Hello,

We make fixture components for car-body welding lines and sell them through dealers to the line builders. We need a size 50 pneumatic power clamp: an arm swings down on the sheet metal, presses it and holds it while robots weld. We expect to sell 1,200 a year. It is a mid-priced product. Cost matters, but a clamp that stops a line costs our customers more.

It runs on 4 to 6 bar and should have the effort of a 50 mm cylinder. At 5 bar it must clamp with 160 Nm. It must hold 800 Nm, and stay shut if the air fails. The arm should open at least 90 degrees and take about one second each way with 1.5 kg of tooling. A fitter must be able to release it by hand without air.

The clamp stands between bracket plates 56 mm apart. Closed, with arm and plug, it may be 435 mm long and 165 mm wide, and weigh 7 kg at most. Weld spatter is constant.

These interfaces are fixed:
- Two side faces, 75 mm apart and 55 mm long, centred 75.5 mm behind the arm's pivot. Each has four M8 threads on 32 x 30 mm, with two 8 H7 dowel holes between them.
- Both broad faces: two M8 threads and two 8 H7 holes on the diagonals of 35 x 57 mm.
- Tooling: four holes in the arm, 15 mm apart, alternately 6 H7 and M10. The working M10 hole lies 99 mm ahead of the pivot, and the row 16 mm to one side of the clamp's middle plane.
- G1/4 air ports to ISO 228.
- A four-pin M12 plug, 24 V DC, with PNP signals for open and closed. "Closed" may only show once the clamp is locked.

Customers change arms and sensors on the line, so neither job may mean opening the mechanism.

Regards

---

**What the tool point asks**

The arm presses at 99 mm from its pivot, so 160 Nm is 1.6 kN on the sheet and 800 Nm is 8.1 kN. A 50 mm piston gives about 980 N at 5 bar. Swinging the arm takes little: 1.5 kg at 0.1 m is 1.5 Nm, and I allow 5 Nm with the arm's own weight and acceleration. The clamp needs a small torque over a long swing, then a large one over the last fraction of a degree, and a lock that doesn't depend on air.

**A toggle that goes past centre**

A piston pushing straight on a crank would need 160,000 / 977 = 164 mm of radius. That alone fills the 165 mm of width, and the arm would go slack without air. A toggle does both jobs. Crank and link are 27 mm each, and a 54.5 mm stroke turns the arm 105 degrees. At 5 bar the torque is about 19 Nm at its lowest in mid swing and passes 160 Nm about 0.6 degrees before closure, friction aside.

The fork pin stops 1.5 mm past dead centre. Load on the arm then drives the slider harder onto its stop: 30.2 kN x 1.5 / 27 = 1.7 kN at 800 Nm. To open from 160 Nm, the piston must pull 6.0 kN x 1.5 / 27 = 335 N plus friction. Its rod side gives (1,954 - 201) x 0.4 = 701 N at 4 bar.

**Passing under the pivot**

A straight slider is simpler. To pass the lever's hub, 12 mm in radius, its 8 mm eye must run 20.5 mm from the pivot, and the cylinder with it. That moves the rod axis 10.5 mm toward the sensor's side face and leaves 17 mm between that face and the 20 mm wide slider, where the sensor's carrier takes up 26.5 mm. So the cylinder stays centred between the side faces, and the slider is cranked to pass under the hub. The clamp is 394 mm long.

**Thirty kilonewtons beside the slider**

At 800 Nm the link carries 800,000 / 26.5 = 30.2 kN. Its side thrust shouldn't bend the slider or rod. The link therefore straddles the slider's 6 mm tongue, and two 22 mm rollers sit on the fork pin right beside it. Shared equally, each takes 15.1 kN into a track in its shell. The 12 mm pin sees 15,100 x 7.6 / 170 = 675 MPa in bending, which calls for hardened 100Cr6. Plain bushes would add drag when the clamp opens: at 160 Nm and a friction of 0.1, 6,000 x 0.1 x 12 / 22 = 330 N on top of the 335 N above, which uses up nearly all of the 701 N. So each roller runs on 28 needles of 1.5 mm. A set rates about 18.7 kN static, only 1.24 times the load.

**Steel halves with hard tracks**

A roller on its track reaches 0.418 x √(15,100 x 206,000 / (11.4 x 11)) = 2,080 MPa. Aluminium shells would save about 2.6 kg but need hard inserts, and there is only about 7 mm of metal between track and chin. The shells are 42CrMo4, with the tracks hardened and ground and a 3 mm radius at the root of the ledge.

A block for one shell, 194 x 119 x 27 mm, weighs 4.9 kg, against about 2 kg finished. At 1,200 a year, sand casting with milled faces is the better route. It asks for 1 degree of draft outside and 3 degrees in the cored rooms.

**The cylinder in a 56 mm gap**

A round 50 mm bore with 3.5 mm walls is 57 mm across and doesn't fit. An oval bore of 62 x 36 mm has 1,954 mm², within 0.5% of the round one, and its barrel is 43 mm thick. It gives 977 N at 5 bar. The price is a moulded oval piston seal and a piston that must be held in line while its nut is tightened. The barrel is drawn 6063 tube, sawn and hard anodised. Caps and piston are milled from 6061. Four 6 mm tie rods hold the stack to the steel head.

**Where each stroke ends**

Closing ends with a 10 mm cross pin on the ends of a slot in each shell, the piston still 0.5 mm clear of its cap. The arm has its own stop, a hardened button on a pad. Heel and pad are 10.0 mm apart, and the 9 mm button sits on a shim of about 1.04 mm, so the locked arm is preloaded by 0.04 mm.

Opening has no toggle to slow it at the end. For about the last 11 mm a brass spear closes a seal in the rear cap, and the air leaves through a 0.8 mm jet before the piston meets a rubber bumper.

**Lever in the middle, arm at the side**

A one-piece lever and arm would be stiffer, but changing it means opening the head. I keep a 12 mm lever in the middle plane, in line with the link, and bolt the arm to its boss, 16 mm off centre. A 17 mm stub and an 8 mm dowel, 20.6 mm apart, carry the torque. One M10 screw holds the arm on. The slot's floors guide the lever with 0.06 mm a side against the tilt from the offset.

Lever and slider have bosses, forks and cranks that would waste bar, so they are investment cast in 42CrMo4 and milled where they fit. The arm is milled from flat bar.

**Signals, air and hand release**

Two inductive heads watch a flag on the slider across 0.7 mm. "Closed" comes 1.0 mm before home, which is 0.5 mm past dead centre. The heads hang under an arc-shaped carrier potted to the bought sensor block. After one M5 screw is undone, the whole cassette swings out. Its leads stay inside and cross no joint.

Both ports face the sensor side. Flow controls outside set the speed. For hand release, an 8 mm punch on a ball-ended pin in the nose drives the slider back over centre.

**Assembly**

The slider with its rod, link, rollers and lever are built in a nest and lowered into the lower shell over the pivot pin. The upper shell closes on two dowels and four M6 screws. The stop shim is then picked with all play taken up. Front cap, barrel with piston, and rear cap follow along the rod, then arm, guard and sensor cassette. Cylinder seals can be changed without splitting the head.

**Check against the brief**

- Effort of a 50 mm cylinder: met, 1,954 mm² against 1,963.
- 160 Nm at 5 bar: to be tested. The geometry gives it, friction aside.
- 800 Nm: not shown, and to be proof tested. Pins, needles and tracks carry it on paper if the rollers share it equally; the tilt from the offset arm and the bending of the track ledges must still be worked out. Sharp corners at the roots of the lever's cheeks are expected to yield locally, and need radii that aren't in the model yet.
- Shut without air: to be tested on each clamp. The load holds the fork pin 1.5 mm past centre.
- Opening: met, 105 degrees against 90.
- One second with 1.5 kg: to be tested.
- Hand release: to be tested. The pin lies behind the nose, where a mallet can't strike it squarely, so it needs a punch.
- Gap of 56 mm: met, 54.1 mm over the heads of the cover's drive screws.
- Length and width: met, 394 and 146 mm against 435 and 165.
- Mass: met on an estimate of 6.2 kg against 7.
- Mounting, tooling, ports and plug: met. The front M8 threads in the broad faces are only 7 mm deep, to stay clear of the side holes.
- Closed signal only when locked: not shown. The 0.5 mm in hand leaves out the switching point's scatter, hysteresis and drift, to be worked out from the sensor's data; the heads are adjustable, so each clamp has to be checked.
- Arm change: open. One screw does it if the bracket plates end behind the nose, which the buyer must confirm; otherwise the arm's whole joint to the lever, stub and screw included, must change. The arm has to move 10 mm sideways to leave its dowel, and between the plates it has only about 2 mm.
- Sensor change: met without opening the head, though a bracket on that side must come off first; the buyer is still to be asked if that will do.
- Spatter: to be tested. The slider's shoe closes the slot under the chin when the clamp is shut, but the slot in the nose stays open below the lever; with the arm open, the whole slot is exposed and is a pinch point. The clamp is therefore released only to lines with a fence whose gate switch shuts off and vents its air, and its instructions tell a fitter to prop the open arm before reaching in, as it can still fall without air. This stays open: a cover for the slot and a catch for the arm aren't in the model yet, and no buyer has confirmed the fence.
- Price level: not costed; parts and assembly have to be, before release.
- Not stopping a line: not shown. The cycles wanted must be asked for, and wear, fatigue and the slider's knock worked out.

Other trade-offs stay. Past dead centre the slider snaps home, at an estimated 1 m/s and nearly twice that with tooling shimmed too hard, so its eye has 6 mm of wall ahead of the pin. Side play at the tool is an estimated 0.3 to 0.4 mm. The front cap is only 16 mm thick, so its fitting must seal in the thread or at its neck.

design.py (build123d, millimetres) builds the pieces and their assembly, and ends with product, the parts list, where each made piece names the folder of its shop programs. Its other words: bodies: what moves as one, the first standing still; joins: how the copies of a body hold; joints: a tree, each at 0 in the pose drawn; flexible: thin and springy; stops: copies that meet at the end of a range; loops: pins that close a linkage; couples: gears, screws, belts and cables; cables: drawn only; order: each copy with the way it comes from, and how far; show: about six seconds of the product at work; stands: false if it is held, hung or bolted down; mounted: what a wall, door or bench holds; along: threaded on before the wire is fixed; in_place: wound, tied or threaded where it sits; carries: the load of its use; yearly: how many are made in a year; spec: the ratings, loads, sizes and flows of such a product; turn: leaves its place by turning; drives: what moves each axis; tools: tool points with their payload. Part 1 of 2:

FILE: design.py
"""Pneumatic toggle clamp, 50 mm equivalent bore, with a central lever and an offset arm."""

import math
from functools import cache

from build123d import *


# Head sizes have x = 0 at the cylinder's joint face, y = 0 on the rod axis and z = 0 on the seam.
SHELL_T = 27
SEAM = SHELL_T
LEAD, EDGE, SMALL_EDGE = 0.4, 0.5, 0.3
DRAFT, POCKET_DRAFT = 1, 3
CAST_STOCK, CAST_FILLET = 2, 2.5
BEVEL_H, BEVEL_W, SEAM_EDGE, CAST_CORNER_R = 5, 4.6, 0.6, 3
HALF_W = 45
PIVOT = (-148, 10)
NOSE_R = 46
NOSE_X = PIVOT[0] - NOSE_R
CHIN_Y, CHIN_R = -17.5, 8
CHEEK_MID, CHEEK_X = (-164, -34.5), -131
BROW_X, BROW_Y = -113, 47
LUG_X, LUG_BACK_X, LUG_Y = -142, -126, 74
LUG_SLOPE_Y, LUG_TIP_Z = 52, 13.5
LUG_SEAT_Y, LUG_SEAT_R = 57, 1

# Mounting faces: M8 screws and 8 H7 dowels
PAD_X, PAD_L, PAD_Y, PAD_FLARE = -72.5, 55, 37.5, 4
PAD_PITCH, PAD_ROW, MOUNT_D = 32, 15, 8
FACE_X, FACE_Y = (-80.5, -45.5), 28.5
PAD_DEPTH, FACE_DEPTH = 11, dict(zip(FACE_X, (7, 11)))  # the front holes of the broad face end above the pad's
FACE_RUN_OUT = 2
FACE_TAPS = [(FACE_X[0], -FACE_Y), (FACE_X[1], FACE_Y)]
FACE_DOWELS = [(FACE_X[0], FACE_Y), (FACE_X[1], -FACE_Y)]
CROSS_HOLE, CROSS_HOLE_D = (-25.5, 33), 12
PANELS = [((-176.5, 9), 17, 26), ((-146.5, 34), 9, 24)]
PANEL_DEPTH, PANEL_R = 1, 3.5

# Shell screws: two go in from each side
SHELL_SCREW, SHELL_CBORE_D, SHELL_CBORE_DEPTH = 6, 10.5, 6
SHELL_SCREW_L, SHELL_CLEAR = 35, 6.4
SHELL_SCREWS = {1: [(-119, -38), (-10.5, 39)], -1: [(-25.5, -34.5), (-106.5, 39.5)]}
DOWELS, DOWEL_D, DOWEL_L = [(-128, 42), (-36, -37)], 6, 16
DOWEL_SEAT, DOWEL_DEPTH = {1: DOWEL_D + 0.02, -1: DOWEL_D - 0.02}, {1: DOWEL_L / 2 + 1, -1: DOWEL_L / 2}

# Toggle
CRANK_R, LINK_L, TRACK_OFFSET, OVER_CENTRE = 27, 27, 20.5, 1.5
STROKE, OVERRUN = 54.5, (0.5, 1.5)
TRAVEL, TRAVEL_MID = STROKE + sum(OVERRUN), (STROKE + OVERRUN[1] - OVERRUN[0]) / 2
CRANK_Y = math.sqrt(LINK_L**2 - OVER_CENTRE**2) - TRACK_OFFSET
CRANK = (-math.sqrt(CRANK_R**2 - CRANK_Y**2), CRANK_Y)
CRANK_AT = (PIVOT[0] + CRANK[0], PIVOT[1] + CRANK[1])
FORK = (CRANK_AT[0] - OVER_CENTRE, PIVOT[1] - TRACK_OFFSET)
OPEN_FORK = Vector(CRANK[0] - OVER_CENTRE + STROKE, -TRACK_OFFSET)
OPENING = (math.degrees(math.atan2(OPEN_FORK.Y, OPEN_FORK.X) - math.atan2(CRANK[1], CRANK[0])
                        - math.acos((CRANK_R**2 + OPEN_FORK.length**2 - LINK_L**2) / (2 * CRANK_R * OPEN_FORK.length)))) % 360
LINK_ANGLE = 90 - math.degrees(math.asin(OVER_CENTRE / LINK_L))
PIN_D, PIN_PRESS, GROUND_PRESS, PIN_PLAY = 12, 0.03, 0.02, 0.03
LEVER_T = 12
LINK_T, LINK_EYE_R, LINK_W, LINK_WAIST_R, SIDE_PLAY = 12.4, 8, 10, 6.5, 0.05
TONGUE_T, LINK_SLOT_W, LINK_SLOT_X, LINK_CUTTER_D, SLOT_CUTTER_D = 6, 6.2, 13, 63, 50
CLEVIS_T, CLEVIS_TURN, CLEVIS_GAP, CLEVIS_MOUTH = 22, 35, LINK_T + 2 * SIDE_PLAY, 225
ROLLER_D, ROLLER_W, NEEDLE_D, NEEDLE_L, NEEDLE_PLAY = 22, 12, 1.5, 11.8, 0.01  # needles to DIN 5402
ROLLER_BORE = PIN_D + 2 * (NEEDLE_D + NEEDLE_PLAY)
ROLLER_Z = LINK_T / 2 + SIDE_PLAY
WASHER_OD, WASHER_T, WASHER_Z = 17, 1.5, ROLLER_Z + ROLLER_W + SIDE_PLAY
FORK_PIN_L = 2 * (WASHER_Z + WASHER_T + EDGE)
PIVOT_D, PIVOT_L, PIVOT_THREAD, PIVOT_STUD = 14, 32, 8, 11
PIVOT_SEAT, PIVOT_CLEAR, NUT_RECESS_D, NUT_RECESS_BEVEL, NUT_SEAT_Z = PIVOT_D + 0.02, 8.5, 19, 1, 20.5
PIVOT_NUT_AF, PIVOT_NUT_H, PIVOT_NUT_COLLAR = 13, 4.6, 1.8
BUSH_OD, RELIEF_R = 16, 0.5

# Rooms in a shell, by their depth from the seam. The slot's greased floors guide the lever over its whole plate.
LEVER_PLAY = 0.06
SLOT_Z = LEVER_T / 2 + LEVER_PLAY
SLOT_END_X, SHOE_WAY_X, SHOE_WAY_Y = -145, -91, -33
HUB_WAY = [(LUG_X, 52), (-131, 14)]
CLEVIS_ROOM_Z, CLEVIS_ROOM_R, CLEVIS_ROOM_ARC = CLEVIS_T / 2 + 0.3, (10.5, 37), (131, 275)
ROOM_R = 6.5
GROOVE_Z, GROOVE_PLAY = ROLLER_Z + ROLLER_W + 0.2, 0.15
TRACK_Y, TRACK_Z = FORK[1] - ROLLER_D / 2, ROLLER_Z + ROLLER_W
TRACK_ROOT_R, WASHER_WAY_W = 3, 20.5
ROD_ROOM_X, ROD_ROOM_W, ROD_ROOM_Z = (-104, -7), 40, 19
SOCKET_ROOM_L, SOCKET_ROOM_Y, SOCKET_ROOM_Z = 26, 18, 11
BROW_ROOM_X, BROW_ROOM_Y = (-128, -98), (8, 33)
GUIDE_X, GUIDE_D, GUIDE_L, GUIDE_PLAY = -91, 10, 45, 0.2

# Slot cover and guard
COVER_X, COVER_L, COVER_W, COVER_T, COVER_DEPTH = -59.5, 89, 20, 1, 2.5
COVER_GAP, COVER_BEVEL = 0.3, 1
RIVET_PITCH = 83
RIVET_D, RIVET_L, RIVET_CLEAR = 2.5, 6, 2.7
RIVET_DEPTH = SHELL_T - COVER_DEPTH - ROD_ROOM_Z + 1.5
GUARD_AT, GUARD_ANGLE = (-134, -43.8), 15
GUARD_T, GUARD_H, GUARD_W, GUARD_TIP, GUARD_R = 5, 44, 15, 22, 3
GUARD_SCREW, GUARD_SCREW_S, GUARD_ROW = 4, 7.5, 15.5
GUARD_SCREW_L = 12
GUARD_ALONG = Vector(-math.cos(math.radians(GUARD_ANGLE)), math.sin(math.radians(GUARD_ANGLE)), 0)
GUARD_PLANE = Plane(origin=GUARD_AT, x_dir=GUARD_ALONG, z_dir=Vector(0, 0, 1).cross(GUARD_ALONG))

# Lever and arm, from the pivot
HUB_R, EYE_R, WEB_R, THROAT_ANGLE, THROAT_L = 12, 9, 6, 205, 25
BOSS, BOSS_R, BOSS_H, BOSS_TOP_X = (-66, 37.5), 13, 26, -54
BOSS_FLAT_Y, BOSS_RAMP = BOSS[1] - BOSS_R, (BOSS_H - LEVER_T) / 2
KNEE_X, BACK_X, HEEL_X, HEEL_Y, SHOULDER = -44, -40, (-22, -9.5), (47, 62), (4.5, 42)
ARM_SCREW, ARM_CBORE_D, ARM_CBORE_DEPTH = 10, 17, 9
ARM_TIP_X, ARM_Y, ARM_W, ARM_T = -121, 5, 25, 20
ARM_HOLE_X, ARM_PITCH, ARM_DOWEL, ARM_THREAD = -114, 15, 6, 10
ARM_SCREW_L, ARM_CLEAR, ARM_ROOT_X, ARM_SEAT_PLAY, ARM_BLIND = 30, 10.2, -61, 0.5, 13
STUB_D, STUB_H, STUB_PLAY, STUB_ROOM = 17, 5, 0.04, 5.5
TAIL, TAIL_R, TAIL_PIN_D, TAIL_PIN_L = (-46, 42.5), 8, 8, 20
STOP_Y, STOP_W, STOP_H, STOP_T, STOP_CORNER = 66, 15, 34, 5.5, 4
STOP_SCREW, STOP_SCREW_L, STOP_ROW = 4, 12, 11
BUTTON_AF, BUTTON_THREAD, BUTTON_STUD, SHIM_OD = 10, 6, 10, 12
BUTTON_L, STOP_PRELOAD = 9, 0.04
SHIM_T = LUG_X - STOP_T - PIVOT[0] - HEEL_X[1] - BUTTON_L + STOP_PRELOAD

# Slider, from the fork pin along x and from the rod axis along y
SLIDER_T, SLIDER_EYE_R, SLIDER_L, TONGUE_X, TONGUE_Y = 11.8, 8, 113, 9.5, FORK[1] - 9
SLIDER_NOSE = 4  # the eye is drawn out ahead of the fork pin, whose knock it takes when the slider stops
SLIDER_NECK_Y = FORK[1] + SLIDER_EYE_R
SHOE_X, SHOE_MID, SHOE_FRONT_Y, SHOE_Y, SHOE_FLAT, SHOE_ROOT_R = 4, (10, -31), -28.5, -32, (16, 24), 3
SHOE_HEEL, CRANKED_X = (26, -15), (33, 50, 55)
SOCKET_X, SOCKET_W, SOCKET_H, SOCKET_DEPTH = 75, 20, 18, 17
FLAG_L, FLAG_Y, FLAG_Z = 6, -27, (-6, -0.5)
RELEASE_Y, RELEASE_BALL, RELEASE_OUT = -23.5, 9, 14.5
RELEASE_NECK, RELEASE_SEAT, RELEASE_D, RELEASE_IN, RELEASE_DEPTH, GLUE_PLAY = 6.5, 7, 5, 7.5, 8, 0.04

# Cylinder
CAP_W, CAP_H, FRONT_T, BARREL_L, REAR_T = 78, 45, 16, 91, 18
BORE_W, BORE_H, BARREL_WALL = 62, 36, 3.5  # the area of a 50 mm bore
REAR_X = FRONT_T + BARREL_L
BARREL_LEAD, SEAL_LEAD_ANGLE = 2.2, 20
SPIGOT_L, SPIGOT_PLAY, SEAL_CORD, SEAL_GLAND, SEAL_GROOVE, SEAL_Z = 7, 0.2, 2, 1.5, 2.8, 4
PILOT_D, PILOT_L, PILOT_PLAY = 30, 5, 0.15
PORT_D, PORT_PITCH, PORT_CORE, PORT_DEPTH, PORT_DRILLED, PORT_LEAD = 13.157, 1.337, 11.8, 11, 17, 0.2  # G1/4, ISO 228
FITTING_ROOM_D = 21  # clears a G1/4 fitting's 17 mm hexagon
AIR_Y, AIR_D, AIR_RECESS_H, AIR_RECESS_DEPTH = -24, 5, 31, 0.8
TIE_D, TIE_Y, TIE_Z = 6, 32, 16.5
TIE_CLEAR, TIE_IN, TIE_L, TIE_THREAD_L = 6.4, 9, 129, 16
TIES = [(y, z) for y in (-TIE_Y, TIE_Y) for z in (-TIE_Z, TIE_Z)]
SLEEVE_D, SLEEVE_L, SLEEVE_AF, SLEEVE_SOCKET, SLEEVE_SEAT_D = 9, 12, 6.05, 4, 9.5
PISTON_T, PISTON_PLAY, PISTON_GAP = 20.5, 0.35, 0.5
PISTON_GLAND, PISTON_GROOVE, PISTON_SEAL_Z = 3.5, 5, 5
LIP_PROUD, LIP_T, LIP_WAIST, LIP_FOOT, LIP_WEB, PISTON_SEAL_W = 0.45, 0.8, 0.3, 1, 1.8, 4.6  # 80 Shore A
BAND_T, BAND_W, BAND_Z, BAND_PLAY = 1.5, 8, 14, 0.12
PISTON_X = FRONT_T + SPIGOT_L + PISTON_GAP
ROD_D, ROD_CHROME, ROD_THREAD, ROD_PITCH, ROD_THREAD_L = 16, 0.015, 12, 1.25, 15
ROD_GROUND_D = ROD_D - 2 * ROD_CHROME
ROD_X = FORK[0] + SLIDER_L
ROD_L = PISTON_X - ROD_X
ROD_SEAT_D, ROD_SEAT_L, ROD_STUD, ROD_STUD_L = 12, PISTON_T - 1, 10, 14
ROD_CORD, ROD_GROOVE_D, ROD_GROOVE_W, ROD_GROOVE_Z = 1.5, 9.6, 2, 5
ROD_AF, ROD_FLAT, ROD_LEAD = 13, (2, 10), 1.5
ROD_BUSH_OD, ROD_BUSH_L, ROD_PLAY, ROD_CLEAR = 18, 15, 0.06, 16.5  # ISO 3547
ROD_SEAL_OD, ROD_SEAL_L, ROD_SEAL_ROOM, ROD_SEAL_Z = 22, 4, 4.5, -4
BUMPER_OD, BUMPER_ID, BUMPER_T = 29, 21, 3  # 90 Shore A
BUMPER_SUNK = BUMPER_T - (BARREL_L - 2 * SPIGOT_L - PISTON_GAP - PISTON_T - STROKE)

# End cushion of the opening stroke, by depth from the rear spigot's face
SPEAR_D, SPEAR_L, SPEAR_LEAD, SPEAR_AF, SPEAR_SOCKET = 16, 20, 2.5, 10.05, 6
CUSHION_D, CUSHION_DEPTH, CUSHION_FEED_D = 18, 20.5, 6
CUSHION_GROOVE_D, CUSHION_GROOVE_W, CUSHION_GROOVE_Z, CUSHION_FLOAT = 22, 5.2, 3.5, 0.5  # for a 16 x 22 x 5.2 cushioning seal
JET_THREAD, JET_L, JET_BORE, JET_HEAD_D, JET_HEAD_H, JET_SEAT_D, JET_SUNK, JET_TAP = 5, 4.5, 0.8, 7, 2.5, 7.5, 3, 6

# Sensor. Its carrier is an arc, so that the whole cassette swings out of the head once the block's screw is undone.
BLOCK_X, BLOCK_Y, BLOCK_W, BLOCK_H, BLOCK_BASE, BLOCK_R = -13.5, -43, 18, 47, 6, 1
BLOCK_SEAT_X = BLOCK_X - BLOCK_W / 2 - 0.2
PLUG_D, PLUG_L, PLUG_Z, PLUG_BORE = 12, 10, 15, 10.4  # M12 x 1, IEC 61076-2-101
LAMP_BEVEL, LAMP_Z = 4, (-22, -3)
BLOCK_SCREW, BLOCK_SCREW_L, BLOCK_SCREW_X, BLOCK_SCREW_Z, BLOCK_CBORE_D, BLOCK_CBORE_DEPTH = 5, 25, -9.5, -4, 9, 1.5
CARRIER_AT, CARRIER_R, CARRIER_W, CARRIER_H, CARRIER_ARC = (-49.5, -54.5), 41, 10, 8.9, 140
CARRIER_BACK_X, CARRIER_CREST_Y, CARRIER_FOOT, FOOT_ROOM_W, CARRIER_PLAY, CHANNEL_Z = -6.5, -11, 5, 9.2, 0.3, 9
TROUGH_R, TROUGH_W, TROUGH_Z, LEAD_D = 39.5, 4.6, 3.7, 2
HEAD_L, HEAD_W, HEAD_T, HEAD_COIL, HEAD_R, HEAD_Z = 15, 5.5, 4.5, 4, 42.5, 0.2
HEAD_SCREW, HEAD_SCREW_L, HEAD_SCREW_X, HEAD_SCREW_Z, HEAD_SLOT_W, HEAD_SET = 2.5, 6, 3.5, 6.6, 3, 1
HEAD_SEAT_L, HEAD_SEAT_R, SCREW_SEAT_L = 18.4, 1.6, 8.4
# The flag's edge reaches a coil so far before each end of the stroke: the closed signal comes only past dead centre.
SIGNAL_CLOSED, SIGNAL_OPEN = 1, 1.5
COIL_X = (STROKE + FLAG_L - SIGNAL_CLOSED - SIGNAL_OPEN) / 2
HEAD_ANGLES = [math.degrees(math.acos(k * COIL_X / math.hypot(HEAD_R, HEAD_COIL)) - math.atan2(HEAD_COIL, HEAD_R)) for k in (-1, 1)]
FLAG_X = CARRIER_AT[0] - COIL_X - SIGNAL_CLOSED
FLAG_ROOM_PLAY, FLAG_ROOM_R = 1.5, 4.5

PITCH = {2.5: 0.45, 4: 0.7, 5: 0.8, 6: 1, 8: 1.25, 10: 1.5}
CORE = {4: 3.3, 5: 4.2, 6: 5, 8: 6.8, 10: 8.5, ROD_THREAD: 10.8, PORT_D: PORT_CORE}
CSK_D, CLEAR = {4: 9}, {4: 4.5, 5: 5.5, 10: 11}
POINT = 0.3
REAM_UNDER, REAM_SHORT = 0.2, 0.8
UP = (Align.CENTER, Align.CENTER, Align.MIN)
DOWN = (Align.CENTER, Align.CENTER, Align.MAX)


# ---------------------------------------------------------------- features


def turned(*profile):
    """A solid of revolution about Z from (radius, z) corners."""
    with BuildPart() as part:
        with BuildSketch(Plane.XZ):
            with BuildLine():
                Polyline(*profile, close=True)
            make_face()
        revolve(axis=Axis.Z)
    return part.part


def drilled_depth(d, depth):
    """How deep the core drill of a blind thread goes."""
    return depth + 2 * PITCH.get(d, ROD_PITCH) + 0.2


def blind_tap(d, depth, drilled=None, lead=LEAD):
    drilled, r, core = drilled or drilled_depth(d, depth), d / 2, CORE[d] / 2
    add(turned((0, 0), (r + lead, 0), (r, -lead), (r, -depth), (core, -depth), (core, -drilled), (0, -drilled - POINT * CORE[d])), mode=Mode.SUBTRACT)


def blind_ream(d, depth):
    r, core, drilled = d / 2, (round(d, 1) - REAM_UNDER) / 2, depth + REAM_SHORT
    add(turned((0, 0), (r + LEAD, 0), (r, -LEAD), (r, -depth), (core, -depth), (core, -drilled), (0, -drilled - POINT * 2 * core)), mode=Mode.SUBTRACT)


def blind_drill(d, depth):
    add(turned((0, 0), (d / 2, 0), (d / 2, -depth), (0, -depth - POINT * d)), mode=Mode.SUBTRACT)


def bore(d, depth, lead=LEAD, far_lead=0):
    """A flat-ended or through hole with a lead-in."""
    r = d / 2
    mouth = [(r + lead, 0), (r, -lead)] if lead else [(r, 0)]
    end = [(r, far_lead - depth), (r + far_lead, -depth)] if far_lead else [(r, -depth)]
    add(turned((0, 0), *mouth, *end, (0, -depth)), mode=Mode.SUBTRACT)


def countersunk(d, depth):
    bore(CLEAR[d], depth, (CSK_D[d] - CLEAR[d]) / 2)


def facing(way, *points):
    """Places whose Z points out of a face."""
    return Locations(*[Plane(origin=p, z_dir=way).location for p in points])


def outline(*corners):
    """A face from (x, y) or (x, y, radius) corners."""
    with BuildSketch() as sketch:
        with BuildLine():
            Polyline(*[c[:2] for c in corners], close=True)
        make_face()
        for x, y, r in [c for c in corners if len(c) == 3]:
            fillet(sketch.vertices().sort_by_distance((x, y, 0))[0], r)
    face = sketch.face()
    return face if face.normal_at().Z > 0 else -face


def oval(grow):
    """The bore's section, grown or shrunk all round."""
    with BuildSketch() as sketch:
        SlotOverall(BORE_W + 2 * grow, BORE_H + 2 * grow)
    return sketch.face()


def polar(radius, angle, centre=(0, 0)):
    return centre[0] + radius * math.cos(math.radians(angle)), centre[1] + radius * math.sin(math.radians(angle))


def arc_slot(centre, radius, start, end, width):
    with BuildSketch() as sketch:
        with BuildLine(mode=Mode.PRIVATE) as middle:
            CenterArc(centre, radius, start, end - start)
        SlotArc(middle.edge(), width)
    face = sketch.face()
    return face if face.normal_at().Z > 0 else -face


def raised(face, z):
    return face.moved(Location((0, 0, z)))


def ring(bore_d, outer_d, length):
    with BuildPart() as part:
        Cylinder(outer_d / 2, length, align=UP)
        Hole(bore_d / 2)
    return part.part


# ---------------------------------------------------------------- head


@cache
def shell_outline():
    pad_front, pad_rear, pad_cast = PAD_X - PAD_L / 2 + 0.5, PAD_X + PAD_L / 2 - 0.5, PAD_Y + CAST_STOCK
    crown, lug_cast, brow_end = PIVOT[1] + NOSE_R, LUG_X - CAST_STOCK, PAD_X - PAD_L / 2 + CAST_STOCK
    with BuildSketch() as sketch:
        with BuildLine():
            Polyline((CHEEK_X, -HALF_W), (pad_front - PAD_FLARE, -HALF_W), (pad_front, -pad_cast), (pad_rear, -pad_cast), (pad_rear + PAD_FLARE, -HALF_W),
                     (CAST_STOCK, -HALF_W), (CAST_STOCK, HALF_W), (pad_rear + PAD_FLARE, HALF_W), (pad_rear, pad_cast), (brow_end + PAD_FLARE, pad_cast),
                     (brow_end, BROW_Y), (BROW_X, BROW_Y), (LUG_BACK_X, LUG_Y), (lug_cast, LUG_Y), (lug_cast, crown), (PIVOT[0], crown))
            CenterArc(PIVOT, NOSE_R, 90, 90)
            Line((NOSE_X, PIVOT[1]), (NOSE_X, CHIN_Y))
            ThreePointArc((NOSE_X, CHIN_Y), CHEEK_MID, (CHEEK_X, -HALF_W))
        make_face()
        fillet(sketch.vertices().sort_by_distance((NOSE_X, CHIN_Y, 0))[0], CHIN_R)
    return sketch.face()


@cache
def shell_section(inset):
    """The outline, drawn in all round; the corners beside the pads are rounded."""
    rim = shell_outline().outer_wire()
    with BuildSketch() as sketch:
        add(Face(rim.offset_2d(-inset, kind=Kind.INTERSECTION) if inset else rim))
        corners = [(PAD_X + k * ((PAD_L + inset) / 2 + PAD_FLARE), way * (HALF_W - inset)) for k in (-1, 1) for way in (-1, 1)]
        fillet([sketch.vertices().sort_by_distance((*at, 0))[0] for at in corners], CAST_CORNER_R)
    return sketch.face()


@cache
def shell_casting(stock=0):
    """The shell's outside; stock is what lies on its seam and broad face as it leaves the sand."""
    lean, shoulder = math.tan(math.radians(DRAFT)), SHELL_T - BEVEL_H
    seam = [(-stock, -stock * lean)] if stock else [(0, SEAM_EDGE), (SEAM_EDGE, SEAM_EDGE * lean)]
    levels = [*seam, (shoulder, shoulder * lean), (SHELL_T + stock, shoulder * lean + BEVEL_W * (1 + stock / BEVEL_H))]
    fall = (SHELL_T - LUG_TIP_Z) / (LUG_Y - LUG_SLOPE_Y)
    with BuildPart() as casting:
        loft([raised(shell_section(inset), z) for z, inset in levels], ruled=True)
        split(bisect_by=Plane(origin=(0, LUG_SLOPE_Y, SHELL_T), z_dir=(0, fall, 1)), keep=Keep.BOTTOM)
    return casting.part


def cored(corners, depth, stock):
    """A drafted and filleted room that opens on the seam."""
    rim = outline(*[(*c, ROOM_R - 1) for c in corners]).outer_wire()
    with BuildPart() as room:
        mouth = Face(rim.offset_2d(stock * math.tan(math.radians(POCKET_DRAFT))) if stock else rim)
        extrude(raised(mouth if mouth.normal_at().Z > 0 else -mouth, -stock), depth + stock, taper=POCKET_DRAFT)
        fillet(room.edges().group_by(Axis.Z)[-1], CAST_FILLET)
    return room.part


@cache
def rod_rooms(stock=0):
    """The cored room of the slider's socket and the rod, which runs on under the brow to save weight.
    Ahead of the guide pin it is shallow, so that the pin meets its stop close beside the slider."""
    (front, rear), half, (brow_front, brow_rear), (near, far) = ROD_ROOM_X, ROD_ROOM_W / 2, BROW_ROOM_X, BROW_ROOM_Y
    deep = [(GUIDE_X, -half), (rear, -half), (rear, half), (brow_rear, half), (brow_rear, far), (brow_front, far), (brow_front, near), (GUIDE_X, near)]
    shallow = [(front, -half), (front + SOCKET_ROOM_L, -half), (front + SOCKET_ROOM_L, SOCKET_ROOM_Y), (front, SOCKET_ROOM_Y)]
    return cored(deep, ROD_ROOM_Z, stock), cored(shallow, SOCKET_ROOM_Z, stock)


@cache
def lever_slot():
    out, (heel, hub) = NOSE_X - 16, HUB_WAY
    return outline((out, -HALF_W - 10), (SLOT_END_X, -HALF_W - 10), (SLOT_END_X, SHOE_WAY_Y), (SHOE_WAY_X, SHOE_WAY_Y, ROOM_R),
                   (SHOE_WAY_X, hub[1], ROOM_R), hub, (*heel, ROOM_R), (LUG_X, LUG_Y + 10), (out, LUG_Y + 10))


@cache
def clevis_room():
    inner, outer = CLEVIS_ROOM_R
    return arc_slot(PIVOT, (inner + outer) / 2, *CLEVIS_ROOM_ARC, outer - inner)


@cache
def groove(width, stock=0):
    """A slot along the roller's path, with the track as its near side; stock is left on the track."""
    with BuildSketch() as sketch:
        with Locations((FORK[0] + TRAVEL_MID, TRACK_Y + (width + stock) / 2)):
            SlotCenterToCenter(TRAVEL, width - stock)
    return sketch.face()


def roller_groove(stock=0):
    return groove(ROLLER_D + GROOVE_PLAY, stock)


def washer_way():
    """The deep part of the groove. Its round corner is the root of the ledge that takes the toggle's force, on a track that is hardened and ground."""
    with BuildPart() as way:
        extrude(groove(WASHER_WAY_W), TRACK_Z + TRACK_ROOT_R, dir=(0, 0, 1))
        fillet(way.edges().group_by(Axis.Z)[-1], TRACK_ROOT_R)
    return way.part


@cache
def carrier_channel():
    return arc_slot(CARRIER_AT, CARRIER_R, 0, CARRIER_ARC, CARRIER_W + 2 * CARRIER_PLAY)


FLAG_ROOM_Z = FLAG_ROOM_PLAY - FLAG_Z[0]


@cache
def flag_room():
    front, rear, near = FLAG_X - FLAG_ROOM_R, FLAG_X + FLAG_L + STROKE + FLAG_ROOM_R, FLAG_Y - FLAG_ROOM_PLAY
    return outline((front, near, FLAG_ROOM_R), (rear, near, FLAG_ROOM_R), (rear, -SOCKET_W / 2, FLAG_ROOM_R), (front, -SOCKET_W / 2, FLAG_ROOM_R))


@cache
def guide_slot():
    """The guide pin stops on its front end when the clamp is shut."""
    with BuildSketch() as sketch:
        with Locations((GUIDE_X - GUIDE_D / 2, 0)):
            SlotOverall(GUIDE_D + STROKE + OVERRUN[1], GUIDE_D + GUIDE_PLAY, align=(Align.MIN, Align.CENTER))
    return sketch.face()


@cache
def cover_outline(grow=0):
    with BuildSketch() as sketch:
        SlotOverall(COVER_L + 2 * grow, COVER_W + 2 * grow)
    return sketch.face()


@cache
def panels():
    with BuildSketch() as sketch:
        for at, length, width in PANELS:
            with Locations(at):
                RectangleRounded(length, width, PANEL_R)
    return sketch.sketch


def lug_seat():
    return outline((LUG_X - 20, LUG_SEAT_Y), (LUG_X, LUG_SEAT_Y, LUG_SEAT_R), (LUG_X, LUG_Y + 10), (LUG_X - 20, LUG_Y + 10))


RIVETS = [(COVER_X + k * RIVET_PITCH / 2, 0) for k in (-1, 1)]
GUARD_HOLE = Vector(*GUARD_AT) + GUARD_ALONG * GUARD_SCREW_S
GUARD_TAP, STOP_TAP, TIE_TAP = GUARD_SCREW_L - GUARD_T + 1.2, STOP_SCREW_L - STOP_T + 1.2, TIE_IN + 2
BLOCK_TAP = BLOCK_SCREW_L - BLOCK_W + BLOCK_CBORE_DEPTH + 1.3
SENSOR_ROOMS = {1: (carrier_channel, CHANNEL_Z), -1: (flag_room, FLAG_ROOM_Z)}


def shell(side):
    """One half of the head, drawn above the seam; side is 1 for the upper and -1 for the lower."""
    with BuildPart() as part:
        add(shell_casting())
        # machined outside faces
        split(bisect_by=Plane.YZ, keep=Keep.BOTTOM)
        split(bisect_by=GUARD_PLANE, keep=Keep.BOTTOM)
        with Locations((PAD_X, -PAD_Y - 10, 0), (PAD_X, PAD_Y + 10, 0)):
            Box(PAD_L, 20, 3 * SHELL_T, mode=Mode.SUBTRACT)
        with Locations((BLOCK_SEAT_X, BLOCK_Y, 0)):
            Box(2 * BLOCK_W, 10, 3 * SHELL_T, align=(Align.MIN, Align.MAX, Align.CENTER), mode=Mode.SUBTRACT)
        with facing((0, -1, 0), (FRONT_T / 2, -HALF_W, 0)):
            bore(FITTING_ROOM_D, HALF_W - CAP_W / 2, 0)
        extrude(lug_seat(), SHELL_T, mode=Mode.SUBTRACT)
        # rooms of the mechanism
        add([*rod_rooms(), washer_way()], mode=Mode.SUBTRACT)
        for room, depth in ((lever_slot, SLOT_Z), (clevis_room, CLEVIS_ROOM_Z), (roller_groove, GROOVE_Z), (guide_slot, SHELL_T), SENSOR_ROOMS[side]):
            extrude(room(), depth, dir=(0, 0, 1), mode=Mode.SUBTRACT)
        with facing((1, 0, 0), (0, 0, 0)):
            bore(PILOT_D + PILOT_PLAY, 2 * PILOT_L)
        with facing((0, 0, -1), (*PIVOT, SLOT_Z)):
            bore(PIVOT_SEAT, PIVOT_L / 2 - SLOT_Z)
        with facing((0, 0, -1), *[(*p, 0) for p in DOWELS]):
            blind_ream(DOWEL_SEAT[side], DOWEL_DEPTH[side])
        # broad face
        with Locations((*PIVOT, SHELL_T)):
            bore(NUT_RECESS_D, SHELL_T - NUT_SEAT_Z, NUT_RECESS_BEVEL)
            bore(PIVOT_CLEAR, SHELL_T, 0)
        with Locations(*[(*p, SHELL_T) for p in SHELL_SCREWS[side]]):
            CounterBoreHole(SHELL_CLEAR / 2, SHELL_CBORE_D / 2, SHELL_CBORE_DEPTH)
        with Locations(*[(*p, SHELL_T) for p in SHELL_SCREWS[-side]]):
            bore(SHELL_SCREW, SHELL_T, LEAD, LEAD)
        with Locations((*CROSS_HOLE, SHELL_T)):
            bore(CROSS_HOLE_D, SHELL_T)
        for x, y in FACE_TAPS:
            with Locations((x, y, SHELL_T)):
                blind_tap(MOUNT_D, FACE_DEPTH[x], FACE_DEPTH[x] + FACE_RUN_OUT)
        for x, y in FACE_DOWELS:
            with Locations((x, y, SHELL_T)):
                blind_ream(MOUNT_D, FACE_DEPTH[x])
        extrude(raised(panels(), SHELL_T), -PANEL_DEPTH, mode=Mode.SUBTRACT)
        extrude(cover_outline(COVER_GAP).moved(Location((COVER_X, 0, SHELL_T))), -COVER_DEPTH, mode=Mode.SUBTRACT)
        extrude(cover_outline(COVER_GAP + COVER_BEVEL).moved(Location((COVER_X, 0, SHELL_T))), -COVER_BEVEL, taper=45, mode=Mode.SUBTRACT)
        with Locations(*[(*p, SHELL_T - COVER_DEPTH) for p in RIVETS]):
            blind_drill(RIVET_D, RIVET_DEPTH)
        # edges
        for way in (-1, 1):
            with facing((0, way, 0), *[(PAD_X + k * PAD_PITCH / 2, way * PAD_Y, PAD_ROW) for k in (-1, 1)]):
                blind_tap(MOUNT_D, PAD_DEPTH)
            with facing((0, way, 0), (PAD_X, way * PAD_Y, PAD_ROW)):
                blind_ream(MOUNT_D, PAD_DEPTH)
        with facing((1, 0, 0), (0, -TIE_Y, TIE_Z), (0, TIE_Y, TIE_Z)):
            blind_tap(TIE_D, TIE_TAP)
        with facing(GUARD_PLANE.z_dir, GUARD_HOLE + Vector(0, 0, GUARD_ROW)):
            blind_tap(GUARD_SCREW, GUARD_TAP)
        with facing((-1, 0, 0), (LUG_X, STOP_Y, STOP_ROW)):
            blind_tap(STOP_SCREW, STOP_TAP)
        if side < 0:
            with facing((0, -1, 0), (BLOCK_SCREW_X, BLOCK_Y, -BLOCK_SCREW_Z)):
                blind_tap(BLOCK_SCREW, BLOCK_TAP)
    return part.part


def make_upper_shell():
    return shell(1)


def make_lower_shell():
    with BuildPart() as part:
        add(shell(-1))
        mirror(about=Plane.XY, mode=Mode.REPLACE)
    return part.part


@cache
def guard_outline():
    with BuildSketch() as sketch:
        with BuildLine():
            FilletPolyline((GUARD_W, GUARD_H / 2), (0, GUARD_H / 2), (0, -GUARD_H / 2), (GUARD_W, -GUARD_H / 2), radius=GUARD_R)
            ThreePointArc((GUARD_W, -GUARD_H / 2), (GUARD_TIP, 0), (GUARD_W, GUARD_H / 2))
        make_face()
    return sketch.face()


def make_guard():
    """Ties the shells together at the end of the lever slot."""
    with BuildPart() as part:
        extrude(guard_outline(), GUARD_T, dir=(0, 0, 1))
        with Locations(*[(GUARD_SCREW_S, k * GUARD_ROW, GUARD_T) for k in (-1, 1)]):
            countersunk(GUARD_SCREW, GUARD_T)
    return part.part


def make_slot_cover():
    with BuildPart() as part:
        extrude(cover_outline(), COVER_T)
        with GridLocations(RIVET_PITCH, 0, 2, 1):
            Hole(RIVET_CLEAR / 2)
    return part.part


def hex_head(across_flats, length):
    """A hexagon from z = 0 down, its corners turned off at the free end."""
    r = across_flats / 2
    with BuildPart() as part:
        with BuildSketch():
            RegularPolygon(r, 6, major_radius=False)
        extrude(amount=-length)
        add(turned((0, 0), (1.2 * r, 0), (1.2 * r, 0.3 * r - length), (0.9 * r, -length), (0, -length)), mode=Mode.INTERSECT)
    return part.part


@cache
def stop_outline():
    with BuildSketch() as sketch:
        Rectangle(STOP_W, STOP_H)
        chamfer(sketch.vertices(), STOP_CORNER)
    return sketch.face()


def make_stop_pad():
    """The lever's button closes onto its middle."""
    with BuildPart() as part:
        extrude(stop_outline(), STOP_T)
        with Locations(*[(0, k * STOP_ROW, STOP_T) for k in (-1, 1)]):
            countersunk(STOP_SCREW, STOP_T)
    return part.part


# ---------------------------------------------------------------- lever, arm and toggle


@cache
def lever_outline():
    """The plate. Its throat leaves the hub on a tangent that clears the link."""
    hub, back = polar(HUB_R, THROAT_ANGLE), polar(HUB_R, math.degrees(math.atan2(*SHOULDER[::-1]) - math.acos(HUB_R / math.hypot(*SHOULDER))))
    corners = [(0, 0), back, (*SHOULDER, 2 * WEB_R), (HEEL_X[1], HEEL_Y[0], WEB_R / 2), (HEEL_X[1], HEEL_Y[1]), (HEEL_X[0], HEEL_Y[1], WEB_R),
               (BACK_X, BOSS[1] + BOSS_R, 2 * WEB_R), (BOSS[0], BOSS[1] + BOSS_R), (BOSS[0], BOSS_FLAT_Y), (KNEE_X, BOSS_FLAT_Y, 8),
               (*polar(THROAT_L, THROAT_ANGLE - 90, hub), WEB_R), hub]
    with BuildSketch() as sketch:
        add(outline(*corners))
        for at, r in (((0, 0), HUB_R), (BOSS, BOSS_R)):
            with Locations(at):
                Circle(r)
    return sketch.face()


@cache
def clevis_outline():
    """The two cheeks that hold the crank pin, and their root on the plate."""
    crank = math.degrees(math.atan2(*CRANK[::-1]))
    return arc_slot((0, 0), CRANK_R, crank - CLEVIS_TURN, crank, 2 * EYE_R)


CLEVIS_CUT = polar(SLOT_CUTTER_D / 2 - LINK_EYE_R - 1, CLEVIS_MOUTH, CRANK)


@cache
def boss_outline(end_x, grow=0):
    with BuildSketch() as sketch:
        with Locations(BOSS):
            Circle(BOSS_R + grow)
            Rectangle(end_x - BOSS[0], 2 * (BOSS_R + grow), align=(Align.MIN, Align.CENTER))
    return sketch.face()


@cache
def pad_outline():
    """The boss drawn out to the tail pin, where lever and arm lie on each other."""
    boss, tail = Vector(*BOSS), Vector(*TAIL)
    turn = math.degrees(math.acos((BOSS_R - TAIL_R) / (tail - boss).length))
    left, right = [(tail - boss).normalized().rotate(Axis.Z, k * turn) for k in (1, -1)]
    with BuildSketch() as sketch:
        with BuildLine():
            Line(boss + right * BOSS_R, tail + right * TAIL_R)
            RadiusArc(tail + right * TAIL_R, tail + left * TAIL_R, -TAIL_R)
            Line(tail + left * TAIL_R, boss + left * BOSS_R)
            ThreePointArc(boss + left * BOSS_R, boss - Vector(BOSS_R, 0), boss + right * BOSS_R)
        make_face()
    return sketch.face()


BUTTON_Y, BUTTON_TAP = STOP_Y - PIVOT[1], BUTTON_STUD + 1.2


def make_lever():
    ramp_x = BOSS_TOP_X + BOSS_RAMP
    with BuildPart() as part:
        extrude(boss_outline(ramp_x), BOSS_H / 2, dir=(0, 0, 1))
        chamfer(part.edges().filter_by(Axis.Y).group_by(Axis.X)[-1].sort_by(Axis.Z)[-1], BOSS_RAMP)
        extrude(pad_outline(), BOSS_H / 2, dir=(0, 0, -1))
        extrude(lever_outline(), LEVER_T / 2, both=True)
        extrude(clevis_outline(), CLEVIS_T / 2, both=True)
        with Locations(CLEVIS_CUT):
            Cylinder(SLOT_CUTTER_D / 2, CLEVIS_GAP, mode=Mode.SUBTRACT)
        with Locations((0, 0, LEVER_T / 2)):
            bore(BUSH_OD, LEVER_T)
        with Locations((*CRANK, CLEVIS_T / 2)):
            bore(PIN_D - PIN_PRESS, CLEVIS_T)
        with Locations((*BOSS, BOSS_H / 2)):
            bore(ARM_CBORE_D, ARM_CBORE_DEPTH)
            bore(CLEAR[ARM_SCREW], BOSS_H, 0)
        with facing((0, 0, -1), (*BOSS, -BOSS_H / 2)):
            bore(STUB_D, STUB_ROOM)
        with facing((0, 0, -1), (*TAIL, -BOSS_H / 2)):
            blind_ream(TAIL_PIN_D - PIN_PRESS, TAIL_PIN_L / 2)
        with facing((1, 0, 0), (HEEL_X[1], BUTTON_Y, 0)):
            blind_tap(BUTTON_THREAD, BUTTON_TAP)
    return part.part


@cache
def arm_outline():
    far = ARM_Y + ARM_W
    with BuildSketch() as sketch:
        add(outline((ARM_TIP_X, ARM_Y), (ARM_ROOT_X, ARM_Y), (BOSS_TOP_X, BOSS_FLAT_Y), (BOSS_TOP_X, BOSS[1]), BOSS, (BOSS[0], far), (ARM_TIP_X, far)))
        add(pad_outline())
        fillet(sketch.vertices().sort_by_distance((BOSS_TOP_X, far, 0))[0], 4)
        fillet(sketch.vertices().sort_by_distance((BOSS[0] - math.sqrt(BOSS_R**2 - (BOSS[1] - far) ** 2), far, 0))[0], 4)
    return sketch.face()


ARM_HOLES = [ARM_HOLE_X + k * ARM_PITCH for k in range(4)]
ARM_Z = -LEVER_T / 2 - ARM_T / 2


def make_arm():
    """Its stub and the tail pin carry the torque; the screw holds it on the lever's pad."""
    with BuildPart() as part:
        extrude(raised(arm_outline(), -LEVER_T / 2), ARM_T, dir=(0, 0, -1))
        extrude(raised(boss_outline(KNEE_X, ARM_SEAT_PLAY), -BOSS_H / 2), BOSS_RAMP, mode=Mode.SUBTRACT)
        with Locations((BOSS[0], ARM_Y + ARM_W, -BOSS_H / 2)):
            Box(5 * BOSS_R, 2 * BOSS_R, BOSS_RAMP, align=(Align.CENTER, Align.MIN, Align.MIN), mode=Mode.SUBTRACT)
        with Locations((*BOSS, -BOSS_H / 2)):
            r = (STUB_D - STUB_PLAY) / 2
            add(turned((0, 0), (r, 0), (r, STUB_H - LEAD), (r - LEAD, STUB_H), (0, STUB_H)))
        with Locations((*BOSS, STUB_H - BOSS_H / 2)):
            bore(ARM_CLEAR, STUB_H)
            bore(ARM_SCREW, ARM_T, 0)
        with Locations((*TAIL, -BOSS_H / 2)):
            bore(TAIL_PIN_D + PIN_PLAY, ARM_T)
        with facing((0, -1, 0), *[(x, ARM_Y, ARM_Z) for x in ARM_HOLES[::2]]):
            bore(ARM_DOWEL, ARM_W + 1)
        with facing((0, -1, 0), (ARM_HOLES[1], ARM_Y, ARM_Z)):
            bore(ARM_THREAD, ARM_W)
        with facing((0, -1, 0), (ARM_HOLES[3], ARM_Y, ARM_Z)):
            blind_tap(ARM_THREAD, ARM_BLIND)
    return part.part


def stud(d, start, length, pitch):
    """The corners of a threaded end with its relief, from a shoulder at z = start."""
    r, root, relief = d / 2, d / 2 - 0.7 * pitch, relief_width(pitch)
    return [(root, start), (root, start + relief), (r, start + relief), (r, start + length - 0.7 * pitch), (root, start + length), (0, start + length)]


def relief_width(pitch):
    return math.ceil(3 * pitch) / 2


def make_stop_button():
    with BuildPart() as part:
        add(hex_head(BUTTON_AF, BUTTON_L))
        add(turned((0, 0), *stud(BUTTON_THREAD, 0, BUTTON_STUD, PITCH[BUTTON_THREAD])))
    return part.part


def pin(d, length):
    with BuildPart() as part:
        Cylinder(d / 2, length)
        chamfer(part.edges().filter_by(GeomType.CIRCLE), EDGE)
    return part.part


def make_crank_pin():
    return pin(PIN_D, CLEVIS_T)


def make_fork_pin():
    return pin(PIN_D, FORK_PIN_L)


def make_pivot_pin():
    half, r = PIVOT_L / 2, PIVOT_D / 2
    with BuildPart() as part:
        add(turned((0, 0), (r, 0), (r, half - EDGE), (r - EDGE, half), *stud(PIVOT_THREAD, half, PIVOT_STUD, PITCH[PIVOT_THREAD])))
        fillet([e for e in part.edges().filter_by(GeomType.CIRCLE) if e.radius < PIVOT_THREAD / 2 - EDGE and e.arc_center.Z < half + PIVOT_STUD / 2], RELIEF_R)
        mirror(about=Plane.XY)
    return part.part


@cache
def link_outline():
    with BuildSketch() as sketch:
        with Locations((0, 0), (LINK_L, 0)):
            Circle(LINK_EYE_R)
        Rectangle(LINK_L, LINK_W, align=(Align.MIN, Align.CENTER))
        fillet([v for v in sketch.vertices() if abs(abs(v.Y) - LINK_W / 2) < 0.01], LINK_WAIST_R)
    return sketch.face()


LINK_EYES = [(0, PIN_D - GROUND_PRESS), (LINK_L, PIN_D + PIN_PLAY)]
LINK_CUT = (LINK_SLOT_X - LINK_CUTTER_D / 2, 0)


def make_link():
    """Its slotted eye straddles the slider's tongue and grips the fork pin right beside the rollers; the other turns on the crank pin."""
    with BuildPart() as part:
        extrude(link_outline(), LINK_T / 2, both=True)
        with Locations(LINK_CUT):
            Cylinder(LINK_CUTTER_D / 2, LINK_SLOT_W, mode=Mode.SUBTRACT)
        for x, d in LINK_EYES:
            with Locations((x, 0, LINK_T / 2)):
                bore(d, LINK_T, LEAD, LEAD)
    return part.part


def make_end_washer():
    """Pressed on the fork pin, it keeps a roller and its needles against the link."""
    return ring(PIN_D - GROUND_PRESS, WASHER_OD, WASHER_T)


def make_roller():
    with BuildPart() as part:
        add(ring(ROLLER_BORE, ROLLER_D, ROLLER_W))
        chamfer(part.edges().filter_by(GeomType.CIRCLE), SMALL_EDGE)
    return part.part


@cache
def slider_outline():
    half, chin = SOCKET_W / 2, FORK[1] - SLIDER_EYE_R
    with BuildSketch() as sketch:
        with BuildLine():
            CenterArc((-SLIDER_NOSE, FORK[1]), SLIDER_EYE_R, 90, 180)
            Polyline((-SLIDER_NOSE, chin), (SHOE_X, chin), (SHOE_X, SHOE_FRONT_Y))
            ThreePointArc((SHOE_X, SHOE_FRONT_Y), SHOE_MID, (SHOE_FLAT[0], SHOE_Y))
            Polyline((SHOE_FLAT[0], SHOE_Y), (SHOE_FLAT[1], SHOE_Y), SHOE_HEEL, (CRANKED_X[1], -half), (SLIDER_L, -half),
                     (SLIDER_L, half), (CRANKED_X[2], half), (CRANKED_X[0], SLIDER_NECK_Y), (-SLIDER_NOSE, SLIDER_NECK_Y))
        make_face()
        for at, r in (((SHOE_X, chin), SHOE_ROOT_R), ((SHOE_FLAT[1], SHOE_Y), 4), (SHOE_HEEL, 6.5), ((CRANKED_X[1], -half), 12),
                      ((CRANKED_X[2], half), 12), ((CRANKED_X[0], SLIDER_NECK_Y), 12)):
            fillet(sketch.vertices().sort_by_distance((*at, 0))[0], r)
    return sketch.face()


@cache
def tongue_room():
    """Where the link's eye swings."""
    out = 3 * SLIDER_EYE_R
    return outline((-out, TONGUE_Y), (TONGUE_X, TONGUE_Y, ROOM_R), (TONGUE_X, FORK[1] + out), (-out, FORK[1] + out))


SLIDER_GUIDE_X, SLIDER_FLAG_X = GUIDE_X - FORK[0], FLAG_X - FORK[0]


def flag(top):
    with BuildPart() as part:
        with Locations((SLIDER_FLAG_X, FLAG_Y, FLAG_Z[0])):
            Box(FLAG_L, -FLAG_Y, top - FLAG_Z[0], align=Align.MIN)
    return part.part


def make_slider():
    """Cranked to pass the lever's hub. Its shoe closes the slot when the clamp is shut, and its flag works the sensors."""
    with BuildPart() as part:
        extrude(slider_outline(), SOCKET_H / 2, both=True)
        for way, align in ((1, Align.MIN), (-1, Align.MAX)):
            with Locations((SOCKET_X, 0, way * SLIDER_T / 2)):
                Box(SLIDER_L, SLIDER_L, SOCKET_H, align=(Align.MAX, Align.CENTER, align), mode=Mode.SUBTRACT)
            extrude(raised(tongue_room(), way * TONGUE_T / 2), SLIDER_T, dir=(0, 0, way), mode=Mode.SUBTRACT)
        add(flag(FLAG_Z[1]))
        with Locations((0, FORK[1], TONGUE_T / 2)):
            bore(PIN_D + PIN_PLAY, TONGUE_T)
        with Locations((SLIDER_GUIDE_X, 0, SOCKET_H / 2)):
            bore(GUIDE_D - PIN_PRESS, SOCKET_H)
        with facing((1, 0, 0), (SLIDER_L, 0, 0)):
            blind_tap(ROD_THREAD, SOCKET_DEPTH)
        with facing((-1, 0, 0), (SHOE_X, RELEASE_Y, 0)):
            blind_ream(RELEASE_D, RELEASE_DEPTH)
        with facing((-1, 0, 0), (SHOE_X - SHOE_ROOT_R, RELEASE_Y, 0)):
            bore(RELEASE_SEAT, SHOE_ROOT_R, 0)
    return part.part


def make_release_pin():
    """An 8 mm pin punch, set on its ball through the lever slot, drives the toggle back over centre."""
    with BuildPart() as part:
        Cylinder((RELEASE_D - GLUE_PLAY) / 2, RELEASE_OUT + RELEASE_IN, align=UP)
        chamfer(part.edges().sort_by(Axis.Z)[-1], EDGE)
        Cylinder(RELEASE_NECK / 2, RELEASE_OUT, align=UP)
        Sphere(RELEASE_BALL / 2)
    return part.part


# ---------------------------------------------------------------- cylinder
# Its pieces have z along the rod, x along the head's y and y along the head's z.


def cap(thickness):
    """A cap from z = 0 down, with the barrel's spigot above it and its port."""
    with BuildPart() as part:
        Box(CAP_W, CAP_H, thickness, align=DOWN)
        extrude(oval(-SPIGOT_PLAY), SPIGOT_L)
        chamfer(part.edges().group_by(Axis.Z)[-1], EDGE)
        extrude(raised(oval(0).cut(oval(-SEAL_GLAND)), SEAL_Z), SEAL_GROOVE / 2, both=True, mode=Mode.SUBTRACT)
        with Locations(*TIES):
            Hole(TIE_CLEAR / 2)
        with facing((-1, 0, 0), (-CAP_W / 2, 0, -thickness / 2)):
            blind_tap(PORT_D, PORT_DEPTH, PORT_DRILLED, PORT_LEAD)
    return part.part


AIR_RECESS = (AIR_RECESS_H - BORE_H) / 2
BUMPER_SEAT_D = BUMPER_OD + 0.2
JET_DRILLED = SPIGOT_L - JET_SUNK + REAR_T / 2

def make_front_cap():
    with BuildPart() as part:
        add(cap(FRONT_T))
        with Locations((0, 0, -FRONT_T)):
            Cylinder(PILOT_D / 2, PILOT_L, align=DOWN)
        chamfer(part.edges().group_by(Axis.Z)[0], EDGE)
        extrude(raised(oval(AIR_RECESS), SPIGOT_L), -AIR_RECESS_DEPTH, mode=Mode.SUBTRACT)
        with Locations((AIR_Y, 0, SPIGOT_L)):
            blind_drill(AIR_D, SPIGOT_L + FRONT_T / 2)
        with facing((0, 0, -1), (0, 0, -FRONT_T - PILOT_L)):
            bore(ROD_BUSH_OD, ROD_BUSH_L)
        with Locations((0, 0, SPIGOT_L - AIR_RECESS_DEPTH)):
            bore(ROD_CLEAR, SPIGOT_L + FRONT_T)
        with Locations((0, 0, ROD_SEAL_Z)):
            Cylinder(ROD_SEAL_OD / 2, ROD_SEAL_ROOM, align=UP, mode=Mode.SUBTRACT)
    return part.part


def make_rear_cap():
    """Once the spear has entered the cushion seal, the air can leave only through the jet."""
    with BuildPart() as part:
        add(cap(REAR_T))
        with Locations((0, 0, SPIGOT_L)):
            bore(BUMPER_SEAT_D, BUMPER_SUNK, 0)
        with Locations((0, 0, SPIGOT_L - BUMPER_SUNK)):
            bore(CUSHION_D, CUSHION_DEPTH - BUMPER_SUNK)
        with Locations((0, 0, SPIGOT_L - CUSHION_GROOVE_Z)):
            Cylinder(CUSHION_GROOVE_D / 2, CUSHION_GROOVE_W, align=DOWN, mode=Mode.SUBTRACT)
        with facing((-1, 0, 0), (-CAP_W / 2, 0, -REAR_T / 2)):
            blind_drill(CUSHION_FEED_D, CAP_W / 2)
        with Locations((AIR_Y, 0, SPIGOT_L)):
            bore(JET_SEAT_D, JET_SUNK, 0)
        with Locations((AIR_Y, 0, SPIGOT_L - JET_SUNK)):
            blind_tap(JET_THREAD, JET_TAP, JET_DRILLED)
        with facing((0, 0, -1), *[(*p, -REAR_T) for p in TIES]):
            bore(SLEEVE_SEAT_D, SLEEVE_L, 0)
    return part.part


SEAL_LEAD_SLOPE = math.tan(math.radians(SEAL_LEAD_ANGLE))


def make_barrel():
    with BuildPart() as part:
        extrude(oval(BARREL_WALL), BARREL_L)
        extrude(oval(0), BARREL_L, mode=Mode.SUBTRACT)
        for z, way in ((0, 1), (BARREL_L, -1)):
            extrude(raised(oval(BARREL_LEAD * SEAL_LEAD_SLOPE), z), way * BARREL_LEAD, taper=SEAL_LEAD_ANGLE, mode=Mode.SUBTRACT)
    return part.part


BAND_GLAND = BAND_T + BAND_PLAY
PISTON_GROOVES = [(PISTON_SEAL_Z, PISTON_GROOVE, PISTON_GLAND), (BAND_Z, BAND_W + 0.2, BAND_GLAND)]
PISTON_BORE, PISTON_LEAD = ROD_SEAT_D + 0.03, 0.6


def make_piston():
    with BuildPart() as part:
        extrude(oval(-PISTON_PLAY), PISTON_T)
        chamfer(part.edges().filter_by(Axis.Z, reverse=True), EDGE)
        for z, width, gland in PISTON_GROOVES:
            extrude(raised(oval(0).cut(oval(-gland)), z), width / 2, both=True, mode=Mode.SUBTRACT)
        with facing((0, 0, -1), (0, 0, 0)):
            bore(PISTON_BORE, PISTON_T, PISTON_LEAD)
    return part.part


def make_piston_seal():
    """Moulded to the oval, with a lip toward each chamber."""
    half, root = PISTON_SEAL_W / 2, BORE_H / 2 - PISTON_GLAND
    tip = BORE_H / 2 + LIP_PROUD
    side = [(root, half), (root + LIP_FOOT, half), (root + PISTON_GLAND / 2, LIP_WEB / 2), (tip - LIP_T, half), (tip, half)]
    with BuildPart() as part:
        with BuildSketch(Plane.YZ):
            with BuildLine():
                Polyline(*side, (BORE_H / 2 - LIP_WAIST, 0), *[(y, -z) for y, z in reversed(side)], close=True)
            make_face()
        section = extrude(amount=(BORE_W - BORE_H) / 2).faces().sort_by(Axis.X)[-1]
        revolve(section, Axis(((BORE_W - BORE_H) / 2, 0, 0), (0, 0, -1)), 90)
        mirror(about=Plane.XZ)
        mirror(about=Plane.YZ)
    return part.part


def make_cushion_spear():
    """The piston's nut. It is tightened with a hexagon key through the barrel, which holds the oval piston in line."""
    r = SPEAR_D / 2
    with BuildPart() as part:
        add(turned((0, 0), (r - SMALL_EDGE, 0), (r, SMALL_EDGE), (r, SPEAR_L - SPEAR_LEAD), (r - SPEAR_LEAD * SEAL_LEAD_SLOPE, SPEAR_L), (0, SPEAR_L)))
        Hole(ROD_STUD / 2)
        socket(SPEAR_AF, SPEAR_L, SPEAR_SOCKET)
    return part.part


def make_rod():
    """z = 0 is the shoulder that bears on the slider."""
    r, seat, gland = ROD_GROUND_D / 2, ROD_SEAT_D / 2, ROD_L + ROD_GROOVE_Z
    with BuildPart() as part:
        add(turned(*[(x, -z) for x, z in reversed(stud(ROD_THREAD, 0, ROD_THREAD_L, ROD_PITCH))], (r - EDGE, 0), (r, EDGE), (r, ROD_L - ROD_LEAD), (r - EDGE, ROD_L),
                   (seat, ROD_L), (seat, ROD_L + ROD_SEAT_L - EDGE), (seat - EDGE, ROD_L + ROD_SEAT_L), *stud(ROD_STUD, ROD_L + ROD_SEAT_L, ROD_STUD_L, PITCH[ROD_STUD])))
        with Locations((0, 0, gland - ROD_GROOVE_W / 2)):
            add(ring(ROD_GROOVE_D, ROD_D, ROD_GROOVE_W), mode=Mode.SUBTRACT)
        with Locations(*[(0, k * (ROD_AF + ROD_D) / 2, ROD_FLAT[0]) for k in (-1, 1)]):
            Box(ROD_D, ROD_D, ROD_FLAT[1] - ROD_FLAT[0], align=UP, mode=Mode.SUBTRACT)
    return part.part


def make_tie_rod():
    with BuildPart() as part:
        Cylinder(TIE_D / 2, TIE_L, align=UP)
        chamfer(part.edges().filter_by(GeomType.CIRCLE), EDGE)
    return part.part


def make_sleeve_nut():
    with BuildPart() as part:
        Cylinder(SLEEVE_D / 2, SLEEVE_L, align=UP)
        chamfer(part.edges().filter_by(GeomType.CIRCLE), SMALL_EDGE)
        Hole(TIE_D / 2)
        with BuildSketch(Plane.XY.offset(SLEEVE_L)):
            RegularPolygon(SLEEVE_AF / 2, 6, major_radius=False)
        extrude(amount=-SLEEVE_SOCKET, mode=Mode.SUBTRACT)
    return part.part


def make_bumper():
    return ring(BUMPER_ID, BUMPER_OD, BUMPER_T)


# ---------------------------------------------------------------- sensor


HEAD_PLACES = [Location(polar(HEAD_R, angle, CARRIER_AT), angle - 90) for angle in HEAD_ANGLES]
FOOT_Y = BLOCK_Y - CARRIER_FOOT


@cache
def carrier_outline():
    with BuildSketch() as sketch:
        add(arc_slot(CARRIER_AT, CARRIER_R, 0, CARRIER_ARC, CARRIER_W))
        with Locations((CARRIER_BACK_X, FOOT_Y)):
            Rectangle(3 * CARRIER_R, CARRIER_CREST_Y - FOOT_Y, align=(Align.MAX, Align.MIN), mode=Mode.INTERSECT)
    return sketch.face()


@cache
def lead_trough():
    return arc_slot(CARRIER_AT, TROUGH_R, 0, HEAD_ANGLES[0], TROUGH_W)


def head_notches(x, length):
    """A notch at each head, open to the carrier's outer side."""
    ledge = -HEAD_W / 2 - SIDE_PLAY
    notch = outline((x - length / 2, ledge, HEAD_SEAT_R), (x + length / 2, ledge, HEAD_SEAT_R), (x + length / 2, CARRIER_W), (x - length / 2, CARRIER_W))
    return [place * notch for place in HEAD_PLACES]


def make_sensor_carrier():
    """The heads hang under it, face down, in slots by which they are set. Their leads are bonded into its trough."""
    with BuildPart() as part:
        extrude(carrier_outline(), CARRIER_H, dir=(0, 0, 1))
        extrude(lead_trough(), TROUGH_Z, mode=Mode.SUBTRACT)
        extrude(head_notches(0, HEAD_SEAT_L), HEAD_Z + HEAD_T, mode=Mode.SUBTRACT)
        extrude([raised(f, HEAD_SCREW_Z) for f in head_notches(HEAD_SCREW_X, SCREW_SEAT_L)], CARRIER_H, mode=Mode.SUBTRACT)
        with BuildSketch():
            with Locations(*[place * Location((HEAD_SCREW_X, 0)) for place in HEAD_PLACES]):
                SlotCenterToCenter(2 * HEAD_SET, HEAD_SLOT_W)
        extrude(amount=CARRIER_H, mode=Mode.SUBTRACT)
    return part.part


def lamp_prism(depth):
    corner = (-BLOCK_W / 2, -BLOCK_W)
    return raised(outline((corner[0], corner[1] + depth), (corner[0] + depth, corner[1]), corner), LAMP_Z[0])
